**Kick-off: replacement turbine cartridge for a high-speed dental handpiece**

Clinics and repairers need a spare air turbine cartridge: the complete rotor that slides nose first into the handpiece's head when the old one is worn. We plan 10,000 a year. It is a mid-priced spare, so cost matters, but after grip and smooth running.

**The head is fixed.** Distances run rearward from its front seat's floor.
- Front seat: 8.1 mm bore, 1.7 mm deep; its floor has a 6.8 mm opening. The nose may stand 2 mm ahead of the floor.
- Chamber: 8.8 mm bore.
- Air: one 1.2 mm port at 5.0 mm, its line 3.6 mm from the axis, at 2.6 bar. Rotation is clockwise seen from the cap. Stall torque is about 1.5 N mm.
- Screw cap: rear seat of 7.8 mm bore, 0.7 mm deep, with its floor at 8.35 ± 0.05 mm and a 6.8 mm opening.
- Cap button: rests at 11.0 mm and travels 0.9 mm toward the bur.

**Targets**
- Takes ISO 1797 type 3 burs (shank 1.59 to 1.60 mm, 19 mm long), at least 9 mm deep, changed by the button alone.
- Holds the bur against a 22 N pull and 16 N mm of torque, at rest and at speed.
- Bur's side play at the nose: 0.03 mm at most.
- Opens with 40 N at most; a 55 N push does no harm.
- Runs free at about 400,000 rpm and survives 500,000.
- Carries 2 N sideways at the bur's tip.
- Weighs 2.5 g at most with its bur.
- Survives 250 steam cycles at 134 °C, with oiling after each patient.
- Comes out of the head in one piece.

**Shop.** We are a small precision firm with press tools, milling, erosion, turning, broaching and grinding. Suppliers cover moulding, heat treatment, coatings, springs, seals and bearings. We can't grind bores under 3 mm, and balancing is sent out.

---

**What the head and the bur demand**

1. **Grip is the hardest load.** At a friction of 0.15, a 22 N pull needs 22 / 0.15 = 147 N of total clamping force. The air gives only 1.5 N mm, so the 16 N mm target covers snags.

2. **The side load lands mostly in front.** The bearings' centres are 7.1 mm apart and the bur's tip is 11.8 mm ahead of the front one. A 2 N side load puts 2 × 11.8 / 7.1 = 3.3 N on the rear bearing and 5.3 N on the front.

3. **Speed punishes every error.** At 400,000 rpm, each gram that runs 0.005 mm off its axis pulls with 0.001 × 0.000005 × 41,900² = 9 N.

**Hanging the rotor in the head**

4. **Rubber carries the bearings.** Outer rings held rigidly would pass that 9 N straight into balls and head. O-rings let the rotor settle nearer its own mass axis, and they damp it. Two of 0.9 mm cord sit in front, where the load is higher, and one of 0.8 mm behind. Fluoroelastomer suits oil, and its peroxide-cured grades suit steam.

5. **Bearings are inch size R144, 3.175 x 6.35 x 2.78 mm.** They leave 0.875 mm of radius for rubber in the front seat. A 7 mm outside would leave 0.55 mm. Flanges take the thrust.

6. **A bowed washer removes the bearings' play.** It stands 0.75 mm high, and the closed cap leaves it 0.32 mm. I estimate 6 N/mm, so 0.43 mm of squeeze gives about 2.6 N. This force crosses the rear balls, impeller hub, spindle shoulder and front balls. Flat washers spread it over the rubber.

7. **A snap ring keeps the front O-rings on** when the rotor is pulled out. It sits in a groove of the front bearing and also meets the head's floor.

**Catching the jet**

8. **The wheel is 8.4 mm across with pockets 1.2 mm deep,** from 3.0 to 4.2 mm radius. That is exactly the jet's path. Its tips run at π × 0.0084 × 6,667 = 176 m/s, near half the speed of a jet that leaves at about the speed of sound. Flat vanes would be simpler, but they only turn the jet aside. Twin scoops split it on a central ridge and turn it partly back.

9. **The wheel is aluminium, pressed on a steel spindle.** Milled from the spindle's own bar it would save a fit, but its 85 mm³ would weigh about 0.4 g more and use up nearly all the mass allowance.

**Holding a bur that a thumb can free**

10. **Two spring fingers grip; the button spreads them.** The alternative is a collet drawn into a taper by a spring. At 6° it needs 147 × (0.105 + 0.15) = 37 N. The thumb's 40 N then leaves 3 N for the spring's rise over a 0.5 mm stroke, so its rate is 6 N/mm at most and it must be squeezed by 37 / 6 = 6 mm. Behind a bur that goes 9 mm deep, the head leaves 4 mm at most. Elastic fingers need no such spring.

11. **The collet's vees measure 1.525 mm across,** so any shank bends them outward. Each finger rocks on a heel in the spindle's bore, which spares the slit's end. The collet enters from the rear and its body meets a step, so a pull on the bur seats it harder.

12. **The wedges include 24°.** A 0.5 mm stroke lifts each finger 0.5 × tan 12° = 0.106 mm. The slope of 0.21 exceeds a friction of 0.15, so the fingers push the wedges back. At 18° the slope is 0.16, which leaves almost nothing.

13. **A cross strip stops bur and plunger.** The wedges straddle it. Once the chuck is fully open, extra thumb force goes into the strip and not into the fingers. A small spring behind it returns the plunger: 1.3 N at rest, 2 N at full stroke. Its 4.5 working coils of 0.19 mm wire give about 1.43 N/mm, squeezed by 0.9 and then 1.4 mm. A stiffer spring that reached 3.5 N would bring the thumb's push at the stop to 41 N, over the brief's 40 N.

14. **A hardened bush guides the shank at the nose,** where the side load enters. An air dam spins ahead of the front bearing and throws spray off its shield.

**Making 10,000 rotors with fits of a few microns**

- **Spindle, stainless 420:** turned, with all bores cut in one holding; hardened; journals and shoulders ground true to them. We can't grind these bores, so they are sized soft and polished hard.
- **Collet, stainless 420:** turned with a stub of bar that holds it for broaching, cross-drilling and slitting. After hardening, foot and heels are ground in one holding.
- **Guide bush, stainless 420:** turned, drilled, broached, hardened, ground outside, polished inside.
- **Plunger, stainless 420:** turned, drilled, forked, hardened, then ground. Its flanks are flat so that a wheel reaches them.
- **Impeller, aluminium 6061-T6:** turned, reamed, index-milled on an arbor, anodised with the bore masked.
- **Retaining ring and air dam, stainless 303:** turned, with bore and outside in one holding.
- **Flat washers in 304; spring seat, snap ring and bowed washer in hard 301:** pressed from strip.
- **Return spring, 301 wire:** coiled with closed ends.
- **Bought:** bearings, O-rings, bur.

Press fits have bands of 0.003 to 0.007 mm. The closest need air gauging, and hardened bores may need sorting.

**Building from the inside out**

1. Press the guide bush into the spindle's nose.
2. Press in the collet from the rear. Gauge grip and opening while it can still be drawn out.
3. Add spring seat, return spring and plunger. The free spring holds the wedges 3 - 1.6 - 1.15 = 0.25 mm short of the seat, so line them up with the collet's slit and push them astride the seat. Hold the plunger down with a pin through the retaining ring, and press the ring in until it clamps the seat.
4. Press the impeller on from the rear, against the shoulder.
5. Fit bowed washer, flat washer and O-ring to the rear bearing; press it on by its inner ring.
6. Fit flat washer, two O-rings and snap ring to the front bearing; press it on likewise.
7. Press on the air dam.
8. Hold the plunger down and insert the bur.
9. Send the rotor out for balancing on the impeller's two faces.

**Against the brief**

- **Head:** met on size. The nose stands 1.8 mm ahead of the floor, the wheel's ridge lies at 5.03 mm, and washers and wheel are 8.4 mm across. The plunger's end is 0.25 mm from the button, which leaves 0.65 mm of travel for a 0.5 mm stroke. Preload is to be tested.
- **Bur depth:** met, 9.9 mm where 9 mm is asked.
- **Shank range:** to be tested. I estimate that the vees open to 1.606 mm, only 0.006 mm over the largest shank, so each chuck is gauged.
- **Side play:** met on the stated bands, 1.614 - 1.59 = 0.024 mm at most, under the limit of 0.03 mm. Bore errors from hardening would add to it.
- **Pull and torque at rest:** to be tested; estimated at 30 N, and 30 × 0.795 = 24 N mm.
- **Pull and torque at 400,000 rpm:** missed. The fingers' own mass unloads them to an estimated 19 N and 15 N mm. Low friction also costs grip. Stiffer fingers would overload thumb and steel. The vees need a rougher finish instead, with a friction of at least 0.15 × 22 / 19 = 0.174 under oil, which also gives 22 × 0.795 = 17.5 N mm. Pull tests must prove it, and it may score shanks.
- **Opening force:** to be tested. The soft return spring saves 3.5 - 2 = 1.5 N at the stop, so I estimate 41 - 1.5 = 39.5 N there, and 37.5 N to free the largest shank. My estimate is coarser than the 0.5 N to spare, so the push has to be measured on the first chucks.
- **55 N push:** to be tested. It crosses the front bearing's balls and the snap ring.
- **Speed:** 400,000 and 500,000 rpm are both to be tested. The plunger's 0.18 mm necks are to be watched, and so is the impeller's fit, which the wheel's own growth at speed loosens.
- **Side load:** to be tested for bearing life. The spindle sees only about 13 MPa.
- **Mass:** met, about 2 g of the 2.5 g allowed.
- **Steam cycles:** missed until the wedges are coated, and then to be tested. A chuck that is never oiled may stick open, and at the low limits the impeller's fit falls below 0.001 mm at 134 °C. The wedges need a coating whose dry friction stays at 0.15 or less through all 250 cycles, since close to their slope of 0.21 the fingers would hardly push them back. Trials have to find that coating.
- **Removal in one piece:** to be tested. Only its stretch holds the rear O-ring on, so it may stay in the cap.
- **Cost:** not shown. Pieces, outside work and assembly have yet to be priced at 10,000 a year.

Three more weak spots stay open. Held open, the fingers reach an estimated nine tenths of yield, so their fatigue over a life of bur changes has to be worked out. The spindle's tail wall is 0.23 mm, and its stress around the pressed retaining ring needs a sum too. The plunger, about 29 mg, can shift 0.01 mm after balancing; that is 0.3 mg mm, where grade G2.5 would allow about 0.07, so its guide must change.

**Still to be changed in the model that follows**

- **Vees and wedges:** no release without them, since a patient could swallow or inhale a lost bur.
- **Plunger's guide:** its play in the retaining ring must fall from 0.02 mm to 2 × 0.07 / 29 = 0.005 mm.

design.py (build123d, millimetres) builds the pieces and their assembly, and ends with product, the parts list, where each made piece names the folder of its shop programs. Its other words: bodies: what moves as one, the first standing still; joins: how the copies of a body hold; joints: a tree, each at 0 in the pose drawn; after: joints that move first; holds_by: the pair that keeps a setting, or hand, or load; flexible: thin and springy; stops: copies that meet at the end of a range; followers: pushed along until they touch; springs: their two ends; order: each copy with the way it comes from, and how far; show: about six seconds of the product at work; stands: false if it is held, hung or bolted down; mounted: what a wall, door or bench holds; comes_out: pulls right out; part_of: the larger machine; limbs: a latch, tab or flap that bends as part of its piece; yearly: how many are made in a year; spec: the ratings, loads, sizes and flows of such a product; turn: leaves its place by turning; tolerances: datums, sizes and fits that matter, by piece.

FILE: design.py
"""Dental air turbine cartridge with a push-button chuck. Each piece is built about its z axis."""
from math import cos, degrees, radians, sin, sqrt, tan

from build123d import *


EDGE, CHAMFER = 0.05, 0.1
FIT = 0.01  # a pressed land is this much over its bore, and a pilot this much under
GROUND, REAMED, TURNED, PLACED = 0.003, 0.006, 0.007, 0.02  # bands of the fits, and of the faces that set the wedges' reach

# Bearings: inch size R144, with the narrow flange and the groove of a dental pattern
BEARING_BORE, BEARING_D, BEARING_W = 3.175, 6.35, 2.78
FLANGE_D, FLANGE_W = 7.5, 0.4
MOUTH_D, GROOVE_LAND, CORNER_R, FLANGE_R = 5.75, 0.45, 0.2, 0.15
INNER_RING_D, SHIELD_SINK, SHIELD_GAP = 4.1, 0.15, 0.03
GROOVE_D, GROOVE_W = 6.15, 0.2

# Suspension, on the R144 outer rings
STRIP_T, WASHER_D = 0.15, 8.4
WASHER_BORE = 6.5
BOW_T, BOW_R, BOW_TURN = 0.15, 15, -22
BOW_FREE = 1
ORING_BORE, FRONT_CORD, REAR_CORD = 6.2, 0.9, 0.8
SNAP_D, SNAP_GAP, SNAP_TURN = 7.6, 0.6, -17

# Spindle and what it carries
JOURNAL_D = BEARING_BORE + 0.001  # R144 seats at the low limit of k5; the collet's foot swells the front one by 0.002
DAM_D, DAM_T, DAM_BORE = 5.5, 0.2, 3.15  # the bore is an undersize 1/8 inch reamer's
NOSE_D, NOSE_L = DAM_BORE + FIT, 0.65  # the bearings slip over nose and tail
COLLAR_D, COLLAR_L, LEAD_IN = DAM_BORE - FIT, 0.7, 0.2  # the collar pilots the air dam, and its countersink the bur
SHOULDER_D, SHOULDER_L, SHOULDER_RIM, SHOULDER_R = 4.7, 1.2, 0.1, 2
HUB_D, HUB_L = 4, 0.15  # hub and shoulder bear on the inner rings only
NOSE_BORE, SPINDLE_BORE, TAIL_BORE = 2.36, 2.53, 2.7  # undersize 3/32 inch reamer, oversize 2.5 reamer, bored

# Impeller
WHEEL_D, WHEEL_W, WHEEL_CHAMFER = 8.4, 3, 0.3
WHEEL_BORE = 3.5
WHEEL_SEAT_D = WHEEL_BORE + 0.015
VANES, VANE_TURN = 8, 62
BACK_AT, FACE_AT = 3, 0.4  # from the axis to a vane's flat back, and to the face of the next
SCOOP_D, SCOOP_DEPTH, SCOOP_PITCH = 1.6, 0.3, 1.35
SCOOP_AT = FACE_AT - SCOOP_DEPTH + SCOOP_D / 2

# Bur: ISO 1797 type 3 (friction grip)
SHANK_D, NECK_L, HEAD_D, HEAD_L = 1.59, 6, 0.6, 2.2
BUR_L, BUR_IN = 19, 9.9
FLUTES, FLUTE_DEPTH, FLUTE_TWIST = 6, 0.07, 120

# Push-button chuck: two fingers clamp the shank, and the plunger's wedges spread them
BUSH_L, BUSH_LAND, GUIDE_D = 1, 0.6, 1.608  # guides an ISO 1797 type 3 shank once its press fit has closed it
COLLET_L, FOOT_L, STOP_L, COLLET_BORE = 8.05, 0.7, 0.25, 1.65
COLLET_D, FINGER_TIP_D, WAIST_D, WAIST_AT = SPINDLE_BORE - FIT, 2.18, 2.26, 5.4
FINGER_L, HEEL_L = 3.6, 0.4  # each finger rocks on a ground heel in the spindle's bore, which the impeller's fit narrows
SLIT_W, SLIT_L, SLIT_END_D = 0.7, 6.5, 1.1
GRIP_AF, GRIP_ANGLE, GRIP_AT, GRIP_L = 1.525, 76, 1.7, 0.6  # an ISO 1797 type 3 shank springs the two vees open
GRIP_TILT = 1.5  # the vees lean in toward the tips, so that they lie flat on the shank once sprung
THROAT_D, CROWN_D, TIP_BORE, LEAD_ANGLE = 1.45, 1.57, 1.6, 15
RAMP_L, RAMP_ANGLE = 0.3, 8.5  # the slit's mouth lies flat on the wedges at full stroke
STROKE, WEDGE_ANGLE, LIFT = 0.5, 24, 0.1  # the stroke must lift each finger's tip so far
REST_LIFT = 0.055  # of a finger's tip, which rests on the wedges while the chuck is empty; a shank lifts it clear
WEDGE_L, FORK_D, FORK_W = 1.15, 2.3, 1.7  # the fork clears seat and shank
FORK_TIP_D = 2  # the wedges taper outside, since their necks carry their mass at speed
SEAT_D, SEAT_W, SEAT_T = TAIL_BORE - 0.02, 1.6, 0.2
RETAINER_BORE, RETAINER_L, RETAINER_LAND = 2.08, 1.7, 0.5  # bored
STEM_D, STEM_L, DOME_H = RETAINER_BORE - 0.02, 1.95, 0.35
POCKET_D, POCKET_L = 1.45, 1.6  # the spring lies mostly in the stem, behind the wedges
SPRING_D, SPRING_WIRE, SPRING_COILS, SPRING_FREE = 1.4, 0.19, 4.5, 3
SPRING_L = POCKET_L + STROKE

# Places along the rotor's axis, from the nose at x = 0
AXIS_Z = WASHER_D / 2
COLLET_X = -COLLAR_L - BUSH_L - EDGE - COLLET_L
STOP_X = COLLET_X + COLLET_L - FOOT_L
SEAT_X = -BUR_IN - SEAT_T
PLUNGER_X = SEAT_X - STROKE
TAIL_X = SEAT_X - RETAINER_L
DAM_X = -COLLAR_L - NOSE_L
FRONT_X = DAM_X - BEARING_W
SHOULDER_X = FRONT_X - SHOULDER_L
HUB_X = SHOULDER_X - WHEEL_W
REAR_X = HUB_X - HUB_L
SNAP_X = DAM_X - GROOVE_LAND - STRIP_T
FRONT_WASHER_X = FRONT_X + FLANGE_W
ORING_PITCH = (SNAP_X - FRONT_WASHER_X - STRIP_T) / 2  # the snap ring squeezes the front pair
BOW_H = BOW_T + BOW_R - sqrt(BOW_R**2 - WASHER_D**2 / 4)
REAR_WASHER_X = REAR_X - FLANGE_W - BOW_H - STRIP_T

WEDGE_SLOPE, RAMP_SLOPE, LEAD_SLOPE = (tan(radians(a)) for a in (WEDGE_ANGLE / 2, RAMP_ANGLE, LEAD_ANGLE))
RAMP_H = RAMP_L * RAMP_SLOPE
WEDGE_ROOT = SLIT_W + 2 * (RAMP_H + REST_LIFT + WEDGE_SLOPE * (COLLET_X - PLUNGER_X))
CONE_AT, CONE_L = STROKE - CHAMFER - (RETAINER_BORE - STEM_D) / 2, (FORK_D - STEM_D) / 2
FINGER_SWING = degrees((SPINDLE_BORE - FINGER_TIP_D) / 2 / SLIT_L)  # until the spindle's bore stops them
UP = (Align.CENTER, Align.CENTER, Align.MIN)
DOWN = (Align.CENTER, Align.CENTER, Align.MAX)


def rims(p, d):
    """The round edges of one diameter, from the lowest to the highest."""
    return p.edges().filter_by(GeomType.CIRCLE).filter_by(lambda e: abs(2 * e.radius - d) < 1e-4).sort_by(Axis.Z)


def ring(d, bore, length, edge=0):
    with BuildPart() as p:
        Cylinder(d / 2, length, align=UP)
        Hole(bore / 2)
        if edge:
            chamfer(rims(p, d) + rims(p, bore), edge)
    return p.part


def make_impeller():
    """Each pocket leaves the flat back of one vane and the twin scoops of the next."""
    with BuildPart() as pocket:
        with BuildSketch(Plane.YZ.offset(BACK_AT)):
            with Locations((-FACE_AT, 0)):
                Rectangle(WHEEL_D / 2, WHEEL_D, align=(Align.MAX, Align.CENTER))
            with Locations((-SCOOP_AT, 0)), GridLocations(0, SCOOP_PITCH, 1, 2):
                Circle(SCOOP_D / 2)
        extrude(amount=WHEEL_D / 2)
    with BuildPart() as p:
        Cylinder(WHEEL_D / 2, WHEEL_W)
        chamfer(rims(p, WHEEL_D), WHEEL_CHAMFER)
        Cylinder(HUB_D / 2, WHEEL_W / 2 + HUB_L, align=DOWN)
        Hole(WHEEL_BORE / 2)
        chamfer(rims(p, WHEEL_BORE), EDGE)
        with PolarLocations(0, VANES):
            add(pocket.part, mode=Mode.SUBTRACT)
    return p.part


def make_spindle():
    """Its shoulder places impeller and front bearing. Two steps in its bore stop collet and spring seat"""
    with BuildPart() as p:
        with BuildSketch(Plane.XZ):
            with BuildLine():
                rim, land = (SHOULDER_D / 2, SHOULDER_X + SHOULDER_RIM), (HUB_D / 2, FRONT_X)
                Polyline(rim, (SHOULDER_D / 2, SHOULDER_X), (0, SHOULDER_X), (0, FRONT_X), land)
                RadiusArc(land, rim, SHOULDER_R)
            make_face()
        revolve(axis=Axis.Z)
        for d, start, end in ((NOSE_D, TAIL_X, -COLLAR_L), (JOURNAL_D, REAR_X - BEARING_W, DAM_X), (WHEEL_SEAT_D, HUB_X, SHOULDER_X)):
            with Locations((0, 0, start)):
                Cylinder(d / 2, end - start, align=UP)
        with Locations(-Plane.XY.offset(TAIL_X)):
            CounterBoreHole(NOSE_BORE / 2, SPINDLE_BORE / 2, STOP_X - TAIL_X)
            Hole(TAIL_BORE / 2, -BUR_IN - TAIL_X)
        ends = p.edges().filter_by(GeomType.CIRCLE).group_by(Axis.Z)
        chamfer([*ends[0], *ends[-1], rims(p, WHEEL_SEAT_D)[0]], EDGE)
    return p.part


def make_air_dam():
    """Spins in front of the bearing's shield and throws spray off it. The inner ring's face holds it square."""
    with BuildPart() as p:
        add(ring(DAM_D, DAM_BORE, DAM_T))
        chamfer(rims(p, DAM_BORE)[0], EDGE)
    return p.part


def make_guide_bush():
    """Its head is the nose collar. It is pressed in ahead of the front bearing, and only pilots under it."""
    with BuildPart() as p:
        Cylinder(COLLAR_D / 2, COLLAR_L, align=UP)
        Cylinder((NOSE_BORE + FIT) / 2, BUSH_LAND, align=DOWN)
        Cylinder((NOSE_BORE - FIT) / 2, BUSH_L, align=DOWN)
        chamfer([rims(p, NOSE_BORE - FIT)[0], rims(p, COLLAR_D)[0]], EDGE)
        chamfer(rims(p, COLLAR_D)[-1], CHAMFER)
        Hole(GUIDE_D / 2)
        chamfer(rims(p, GUIDE_D)[-1], LEAD_IN)
    return p.part


def vee_section():
    """The hollow of one finger where it grips: two flats"""
    with BuildSketch() as s:
        Circle(CROWN_D / 2)
        for side in (1, -1):
            Rectangle(COLLET_D, GRIP_AF, rotation=side * GRIP_ANGLE / 2, mode=Mode.INTERSECT)
        split(bisect_by=Plane.YZ)
    return s.sketch


def lead_at(d):
    """Where the cone that leads the shank into the vees has this diameter"""
    return GRIP_AT + GRIP_L / 2 + (d - GRIP_AF) / 2 / LEAD_SLOPE


def make_collet():
    """Two spring fingers on a pressed foot. They taper both ways from their heels, which spare the slit's end"""
    heel, stop, throat = FINGER_L + HEEL_L, COLLET_L - FOOT_L, GRIP_AT - GRIP_L / 2
    body, foot = COLLET_D / 2, (NOSE_BORE + FIT) / 2
    with BuildPart() as p:
        with BuildSketch(Plane.XZ):
            Polygon((FINGER_TIP_D / 2, 0), (body, FINGER_L), (body, heel),
                    (WAIST_D / 2, WAIST_AT), (WAIST_D / 2, SLIT_L), (body, stop - STOP_L), (body, stop), (foot, stop), (foot, COLLET_L),
                    (COLLET_BORE / 2, COLLET_L), *[(d / 2, lead_at(d)) for d in (COLLET_BORE, THROAT_D)],
                    (THROAT_D / 2, throat), (TIP_BORE / 2, throat), (TIP_BORE / 2, 0), align=None)
        revolve(axis=Axis.Z)
        chamfer(p.edges().group_by(Axis.Z)[-1], EDGE)
        for turn in (0, 180):
            extrude(Rot(Z=turn) * Pos(Z=GRIP_AT) * Rot(Y=GRIP_TILT) * vee_section(), GRIP_L, both=True, mode=Mode.SUBTRACT)
        with BuildSketch(Plane.XZ):
            Rectangle(SLIT_W, 2 * SLIT_L)
            Trapezoid(SLIT_W + 2 * RAMP_H, RAMP_L, 90 - RAMP_ANGLE, align=(Align.CENTER, Align.MIN))
            with Locations((0, SLIT_L)):
                Circle(SLIT_END_D / 2)
        extrude(amount=COLLET_D, both=True, mode=Mode.SUBTRACT)
    return p.part


def make_plunger():
    """A domed stem for the button, and two wedges that straddle the seat. Their coned backs rest in the retaining ring"""
    with BuildPart() as p:
        with BuildSketch(Plane.XZ):
            with BuildLine():
                apex, edge = (0, -STEM_L), (STEM_D / 2, DOME_H - STEM_L)
                Polyline(edge, (STEM_D / 2, CONE_AT), (FORK_D / 2, CONE_AT + CONE_L), (FORK_TIP_D / 2, WEDGE_L), (0, WEDGE_L), apex)
                TangentArc(apex, edge, tangent=(1, 0))
            make_face()
        revolve(axis=Axis.Z)
        with BuildSketch(Plane.XZ):
            Trapezoid(WEDGE_ROOT, WEDGE_L, 90 - WEDGE_ANGLE / 2, align=(Align.CENTER, Align.MIN))
            Rectangle(FORK_D, 2 * STEM_L, align=(Align.CENTER, Align.MAX))
        extrude(amount=FORK_D, both=True, mode=Mode.INTERSECT)
        Box(FORK_D, FORK_W, WEDGE_L, align=UP, mode=Mode.SUBTRACT)
        Hole(POCKET_D / 2, POCKET_L)
    return p.part


def make_retaining_ring():
    """Pressed in behind the rear bearing until it clamps the spring seat. It guides the plunger and keeps it in"""
    with BuildPart() as p:
        Cylinder((TAIL_BORE + FIT) / 2, RETAINER_LAND, align=UP)
        Cylinder((TAIL_BORE - FIT) / 2, RETAINER_L, align=UP)
        Hole(RETAINER_BORE / 2)
        chamfer(rims(p, RETAINER_BORE)[-1], CHAMFER)
    return p.part


def make_spring_seat():
    """Clamped on a step in the spindle. It seats the spring, and stops both bur and plunger"""
    with BuildPart() as p:
        with BuildSketch() as s:
            Circle(SEAT_D / 2)
            Rectangle(2 * SEAT_D, SEAT_W, mode=Mode.INTERSECT)
            fillet(s.vertices(), SEAT_T)
        extrude(amount=SEAT_T)
    return p.part


def make_return_spring():
    return ring(SPRING_D, SPRING_D - 2 * SPRING_WIRE, SPRING_L)


def make_flat_washer():
    return ring(WASHER_D, WASHER_BORE, STRIP_T)


def make_spring_washer():
    """Bowed once, with its crest on z = 0. The handpiece's cap flattens it to preload the bearings."""
    with BuildPart() as p:
        with BuildSketch(Plane.XZ), Locations((0, -BOW_R - BOW_T)):
            Circle(BOW_R + BOW_T)
            Circle(BOW_R, mode=Mode.SUBTRACT)
        extrude(amount=WASHER_D, both=True)
        Cylinder(WASHER_D / 2, BOW_R, mode=Mode.INTERSECT)
        Hole(WASHER_BORE / 2)
    return p.part


def make_snap_ring():
    with BuildPart() as p:
        with BuildSketch():
            Circle(SNAP_D / 2)
            Circle(GROOVE_D / 2, mode=Mode.SUBTRACT)
            Rectangle(SNAP_D, SNAP_GAP, align=(Align.MIN, Align.CENTER), mode=Mode.SUBTRACT)
        extrude(amount=STRIP_T)
    return p.part


def make_inner_ring():
    return ring(INNER_RING_D, BEARING_BORE, BEARING_W, EDGE)


def make_outer_ring(grooved=False):
    with BuildPart() as p:
        Cylinder(BEARING_D / 2, BEARING_W, align=UP)
        Cylinder(FLANGE_D / 2, FLANGE_W, align=UP)
        fillet(rims(p, FLANGE_D), FLANGE_R)
        fillet(rims(p, BEARING_D)[-1], CORNER_R)
        Hole(INNER_RING_D / 2 + SHIELD_GAP)
        with Locations((0, 0, 0), (0, 0, BEARING_W)):
            Hole(MOUTH_D / 2, SHIELD_SINK)
        if grooved:
            with BuildSketch(Plane.XY.offset(BEARING_W - GROOVE_LAND)):
                Circle(FLANGE_D / 2)
                Circle(GROOVE_D / 2, mode=Mode.SUBTRACT)
            extrude(amount=-GROOVE_W, mode=Mode.SUBTRACT)
    return p.part


def make_o_ring(cord):
    with BuildPart() as p:
        Torus((ORING_BORE + cord) / 2, cord / 2)
    return p.part


def make_bur_shank():
    straight = BUR_L - HEAD_L - NECK_L
    with BuildPart() as p:
        Cylinder(SHANK_D / 2, straight, align=UP)
        chamfer(rims(p, SHANK_D)[0], CHAMFER)
        with Locations((0, 0, straight)):
            Cone(SHANK_D / 2, HEAD_D / 2 - FLUTE_DEPTH / 2, NECK_L, align=UP)
    return p.part


def make_bur_head():
    """Carbide, brazed to the shank, with right-hand cutting blades."""
    r = HEAD_D / 2
    with BuildSketch() as blades:
        Polygon(*[Vector(x, 0).rotate(Axis.Z, k * 360 / FLUTES) for k in range(FLUTES) for x in (r, r - FLUTE_DEPTH)], align=None)
    with BuildPart() as p:
        Cylinder(r + EDGE, HEAD_L, align=UP)
        fillet(p.edges().sort_by(Axis.Z)[-1], r)
        add(Solid.extrude_linear_with_rotation(blades.face(), (0, 0, 0), (0, 0, HEAD_L), FLUTE_TWIST), mode=Mode.INTERSECT)
    return p.part


def on_axis(x):
    return [x, 0, AXIS_Z]


def at(x, turn=0, way=1):
    """On the rotor's axis, with the piece's z toward the bur (way 1) or the cap (-1), and its x turned from upright."""
    return Location(Plane(on_axis(x), (0, -sin(radians(turn)), cos(radians(turn))), (way, 0, 0)))


def held(d, z, band):
    """A round face that may be so much over its drawn size, or under it if the band is negative."""
    return {"at": [d / 2, 0, z], "size": sorted([0, band])}


def placed(bore, d, z):
    """A flat face between two diameters, held to its place along the axis."""
    return {"at": [(bore + d) / 4, 0, z], "place": PLACED}


if __name__ == "__main__":
    flat_washer, front_o_ring = make_flat_washer(), make_o_ring(FRONT_CORD)
    assembly = Compound(children=[
        at(0) * make_spindle(),  # Spindle-1
        at(SHOULDER_X - WHEEL_W / 2, VANE_TURN) * make_impeller(),  # Impeller-1
        at(DAM_X) * make_air_dam(),  # Air dam-1
        at(-COLLAR_L) * make_guide_bush(),  # Guide bush-1
        at(COLLET_X) * make_collet(),  # Collet-1
        at(SEAT_X) * make_spring_seat(),  # Spring seat-1
        at(SEAT_X - SPRING_L) * make_return_spring(),  # Return spring-1
        at(PLUNGER_X) * make_plunger(),  # Plunger-1
        at(TAIL_X) * make_retaining_ring(),  # Retaining ring-1
        at(FRONT_X) * make_inner_ring(),  # Front bearing inner ring-1
        at(FRONT_X) * make_outer_ring(grooved=True),  # Front bearing outer ring-1
        at(FRONT_WASHER_X) * flat_washer,  # Flat washer-1
        at(SNAP_X - 1.5 * ORING_PITCH) * front_o_ring,  # Front O-ring-1
        at(SNAP_X - 0.5 * ORING_PITCH) * front_o_ring,  # Front O-ring-2
        at(SNAP_X, SNAP_TURN) * make_snap_ring(),  # Snap ring-1
        at(REAR_X, way=-1) * make_inner_ring(),  # Rear bearing inner ring-1
        at(REAR_X, way=-1) * make_outer_ring(),  # Rear bearing outer ring-1
        at(REAR_X - FLANGE_W, BOW_TURN) * make_spring_washer(),  # Spring washer-1
        at(REAR_WASHER_X) * flat_washer,  # Flat washer-2
        at(REAR_WASHER_X - REAR_CORD / 2) * make_o_ring(REAR_CORD),  # Rear O-ring-1
        at(-BUR_IN) * make_bur_shank(),  # Bur shank-1
        at(BUR_L - BUR_IN - HEAD_L) * make_bur_head(),  # Bur head-1
    ])

FRONT, REAR = [1, 0, 0], [-1, 0, 0]
FINGERS = {"upper finger": 1, "lower finger": -1}
FRONT_BEARING = {"bought": "dental ball bearing R144, flanged and grooved, 3.175 x 6.35 x 2.78", "material": "stainless steel 440C", "finish": "stainless steel"}
REAR_BEARING = {**FRONT_BEARING, "bought": "dental ball bearing R144, flanged, 3.175 x 6.35 x 2.78"}
BUR = "carbide fissure bur, ISO 1797 type 3 shank, 19 long"
product = {
    "name": "Dental air turbine cartridge",
    "yearly": 10000,
    "part_of": "high-speed dental handpiece",
    "stands": False,
    "mounted": ["Front O-ring-1", "Front O-ring-2", "Rear O-ring-1"],  # dampers, which head and cap squeeze

    "pieces": {
        "Impeller": {"folder": "impeller", "material": "aluminium 6061-T6", "finish": "#0f7a60 anodised"},
        "Spindle": {"folder": "spindle", "material": "stainless steel 420", "finish": "stainless steel"},
        "Air dam": {"folder": "air_dam", "material": "stainless steel 303", "finish": "stainless steel"},
        "Guide bush": {"folder": "guide_bush", "material": "stainless steel 420", "finish": "stainless steel"},
        "Collet": {"folder": "collet", "material": "stainless steel 420", "finish": "stainless steel"},
        "Spring seat": {"folder": "spring_seat", "material": "stainless spring steel 301", "finish": "stainless steel"},
        "Return spring": {"folder": "return_spring", "material": "stainless spring steel 301", "finish": "stainless steel"},
        "Plunger": {"folder": "plunger", "material": "stainless steel 420", "finish": "stainless steel"},
        "Retaining ring": {"folder": "retaining_ring", "material": "stainless steel 303", "finish": "stainless steel"},
        "Flat washer": {"folder": "flat_washer", "material": "stainless steel 304", "finish": "stainless steel"},
        "Spring washer": {"folder": "spring_washer", "material": "stainless spring steel 301", "finish": "stainless steel", "flexible": True},
        "Snap ring": {"folder": "snap_ring", "material": "stainless spring steel 301", "finish": "stainless steel", "flexible": True},
        "Front bearing inner ring": FRONT_BEARING,
        "Front bearing outer ring": FRONT_BEARING,
        "Rear bearing inner ring": REAR_BEARING,
        "Rear bearing outer ring": REAR_BEARING,
        "Front O-ring": {"bought": f"ORING {ORING_BORE}x{FRONT_CORD}", "material": "rubber FKM", "finish": "#5cb592 rubber"},
        "Rear O-ring": {"bought": f"ORING {ORING_BORE}x{REAR_CORD}", "material": "rubber FKM", "finish": "#5cb592 rubber"},
        "Bur shank": {"bought": BUR, "material": "stainless steel 420", "finish": "chrome"},
        "Bur head": {"bought": BUR, "material": "tungsten carbide", "finish": "blackened steel"},
    },
    "bodies": {
        "suspension": ["Front bearing outer ring-1", "Rear bearing outer ring-1"],
        "rotor": ["Spindle-1", "Impeller-1", "Air dam-1", "Guide bush-1", "Collet-1", "Spring seat-1", "Return spring-1",
                  "Retaining ring-1", "Front bearing inner ring-1", "Rear bearing inner ring-1"],
        "plunger": ["Plunger-1"],
        "bur": ["Bur shank-1", "Bur head-1"],
    },

    "joins": [
        *[[copy, "Spindle-1", "press"] for copy in ("Impeller-1", "Air dam-1", "Guide bush-1", "Collet-1", "Retaining ring-1",
                                                    "Front bearing inner ring-1", "Rear bearing inner ring-1")],
        ["Snap ring-1", "Front bearing outer ring-1", "snap"],
        ["Front O-ring-1", "Front bearing outer ring-1", "press"],  # stretched on
        ["Front O-ring-2", "Front bearing outer ring-1", "press"],  # stretched on
        ["Rear O-ring-1", "Rear bearing outer ring-1", "press"],  # stretched on
    ],
    "joints": [
        {"name": "run", "type": "hinge", "on": "suspension", "moves": "rotor", "at": on_axis(SHOULDER_X), "axis": FRONT},
        {"name": "release", "type": "slide", "on": "rotor", "moves": "plunger", "at": on_axis(PLUNGER_X), "axis": FRONT, "range": [0, STROKE]},
        {"name": "change", "type": "turn-slide", "on": "rotor", "moves": "bur", "at": on_axis(0), "axis": FRONT, "comes_out": True,
         "range": {"slide": [0, BUR_IN + 1], "turn": [-180, 180]}, "after": {"release": STROKE}, "holds_by": ["Collet-1", "Bur shank-1"]},
    ],
    "limbs": [{"name": name, "of": "Collet-1", "box": [[min(0, side * COLLET_D), -COLLET_D, -EDGE], [max(0, side * COLLET_D), COLLET_D, SLIT_L]],
               "at": [COLLET_X + SLIT_L, 0, AXIS_Z + side * COLLET_BORE / 2], "axis": [0, side, 0], "range": [0, FINGER_SWING]}
              for name, side in FINGERS.items()],
    "followers": [{"joint": name, "between": [name, "Plunger-1"], "toward": -1} for name in FINGERS],
    "stops": [
        {"joint": "release", "at": 0, "between": ["Plunger-1", "Retaining ring-1"]},
        {"joint": "release", "at": STROKE, "between": ["Plunger-1", "Spring seat-1"]},
        {"joint": "change.slide", "at": 0, "between": ["Bur shank-1", "Spring seat-1"]},
    ],
    "springs": [{"copy": "Return spring-1", "from": ["rotor", on_axis(SEAT_X)], "to": ["plunger", on_axis(SEAT_X - SPRING_L)]}],
    "order": [
        {"put": ["Spindle-1"]},
        {"put": ["Guide bush-1"], "from": FRONT, "travel": 3},
        {"put": ["Collet-1"], "from": REAR, "travel": 12},
        *[{"put": [copy], "from": REAR, "travel": 4} for copy in ("Spring seat-1", "Return spring-1", "Plunger-1", "Retaining ring-1")],
        {"put": ["Impeller-1"], "from": REAR, "travel": 8},
        {"group": "rear bearing", "steps": [
            {"put": ["Rear bearing inner ring-1", "Rear bearing outer ring-1"]},
            *[{"put": [copy], "from": REAR, "travel": 4} for copy in ("Spring washer-1", "Flat washer-2", "Rear O-ring-1")]]},
        {"put": ["@rear bearing"], "from": REAR, "travel": 5},
        {"group": "front bearing", "steps": [
            {"put": ["Front bearing inner ring-1", "Front bearing outer ring-1"]},
            *[{"put": [copy], "from": FRONT, "travel": 4} for copy in ("Flat washer-1", "Front O-ring-1", "Front O-ring-2", "Snap ring-1")]]},
        {"put": ["@front bearing"], "from": FRONT, "travel": 5},
        {"put": ["Air dam-1"], "from": FRONT, "travel": 3},
        {"put": ["Bur shank-1", "Bur head-1"], "from": FRONT, "travel": BUR_IN + 1},  # with the plunger held down
        # Last, the whole rotor is balanced on the impeller's two faces; the shop has no balancer, so it is sent out
    ],
    "show": [
        {"move": {"release": STROKE}, "seconds": 0.5},
        {"move": {"change.slide": BUR_IN + 1}, "seconds": 1},
        {"move": {"change.slide": 0}, "seconds": 1},
        {"move": {"release": 0}, "seconds": 0.5},
        {"move": {"run": 1080}, "seconds": 3, "steady": True},
    ],
    "tolerances": {
        "Spindle": {"datums": [[WHEEL_SEAT_D / 2, 0, HUB_X + 1], [SHOULDER_D / 2 - CHAMFER, 0, SHOULDER_X]], "features": [
            held(JOURNAL_D, FRONT_X + 1, GROUND), held(JOURNAL_D, REAR_X - 1, GROUND), held(WHEEL_SEAT_D, HUB_X + 1, -GROUND),
            held(NOSE_D, DAM_X + DAM_T, GROUND), held(NOSE_BORE, DAM_X, GROUND), held(SPINDLE_BORE, SHOULDER_X, GROUND),
            held(TAIL_BORE, SEAT_X, GROUND), placed(NOSE_BORE, SPINDLE_BORE, STOP_X), placed(SPINDLE_BORE, TAIL_BORE, -BUR_IN)]},
        "Collet": {"features": [held(NOSE_BORE + FIT, COLLET_L - FOOT_L / 2, -GROUND), held(COLLET_D, FINGER_L + HEEL_L / 2, GROUND),
                                placed(TIP_BORE, FINGER_TIP_D, 0)]},
        "Guide bush": {"features": [held(NOSE_BORE + FIT, -BUSH_LAND / 2, -GROUND), held(GUIDE_D, 0, REAMED)]},
        "Plunger": {"features": [placed(0, POCKET_D, -POCKET_L)]},
        "Retaining ring": {"features": [held(TAIL_BORE + FIT, RETAINER_LAND / 2, TURNED)]},
        "Impeller": {"datums": [[WHEEL_BORE / 2, 0, 0], [BACK_AT - EDGE, 0, WHEEL_W / 2]], "features": [held(WHEEL_BORE, 0, REAMED)]},
        "Air dam": {"features": [held(DAM_BORE, DAM_T / 2, REAMED)]},
    },
    "spec": {
        "size": [BUR_L + SEAT_T + STROKE + STEM_L, WASHER_D, WASHER_D],
        "grams": 2,
        "work": [{"drive": "release", "by": "finger", "out": "upper finger", "travel": degrees(LIFT / SLIT_L)}],
        "loads": [{"joint": "run", "newton_metres": 0.0015}, {"joint": "release", "newtons": 40},
                  {"on": "Bur head-1", "newtons": 2, "way": [0, 0, 1]}, {"on": "Bur shank-1", "newtons": 22, "way": FRONT}],
    },
}
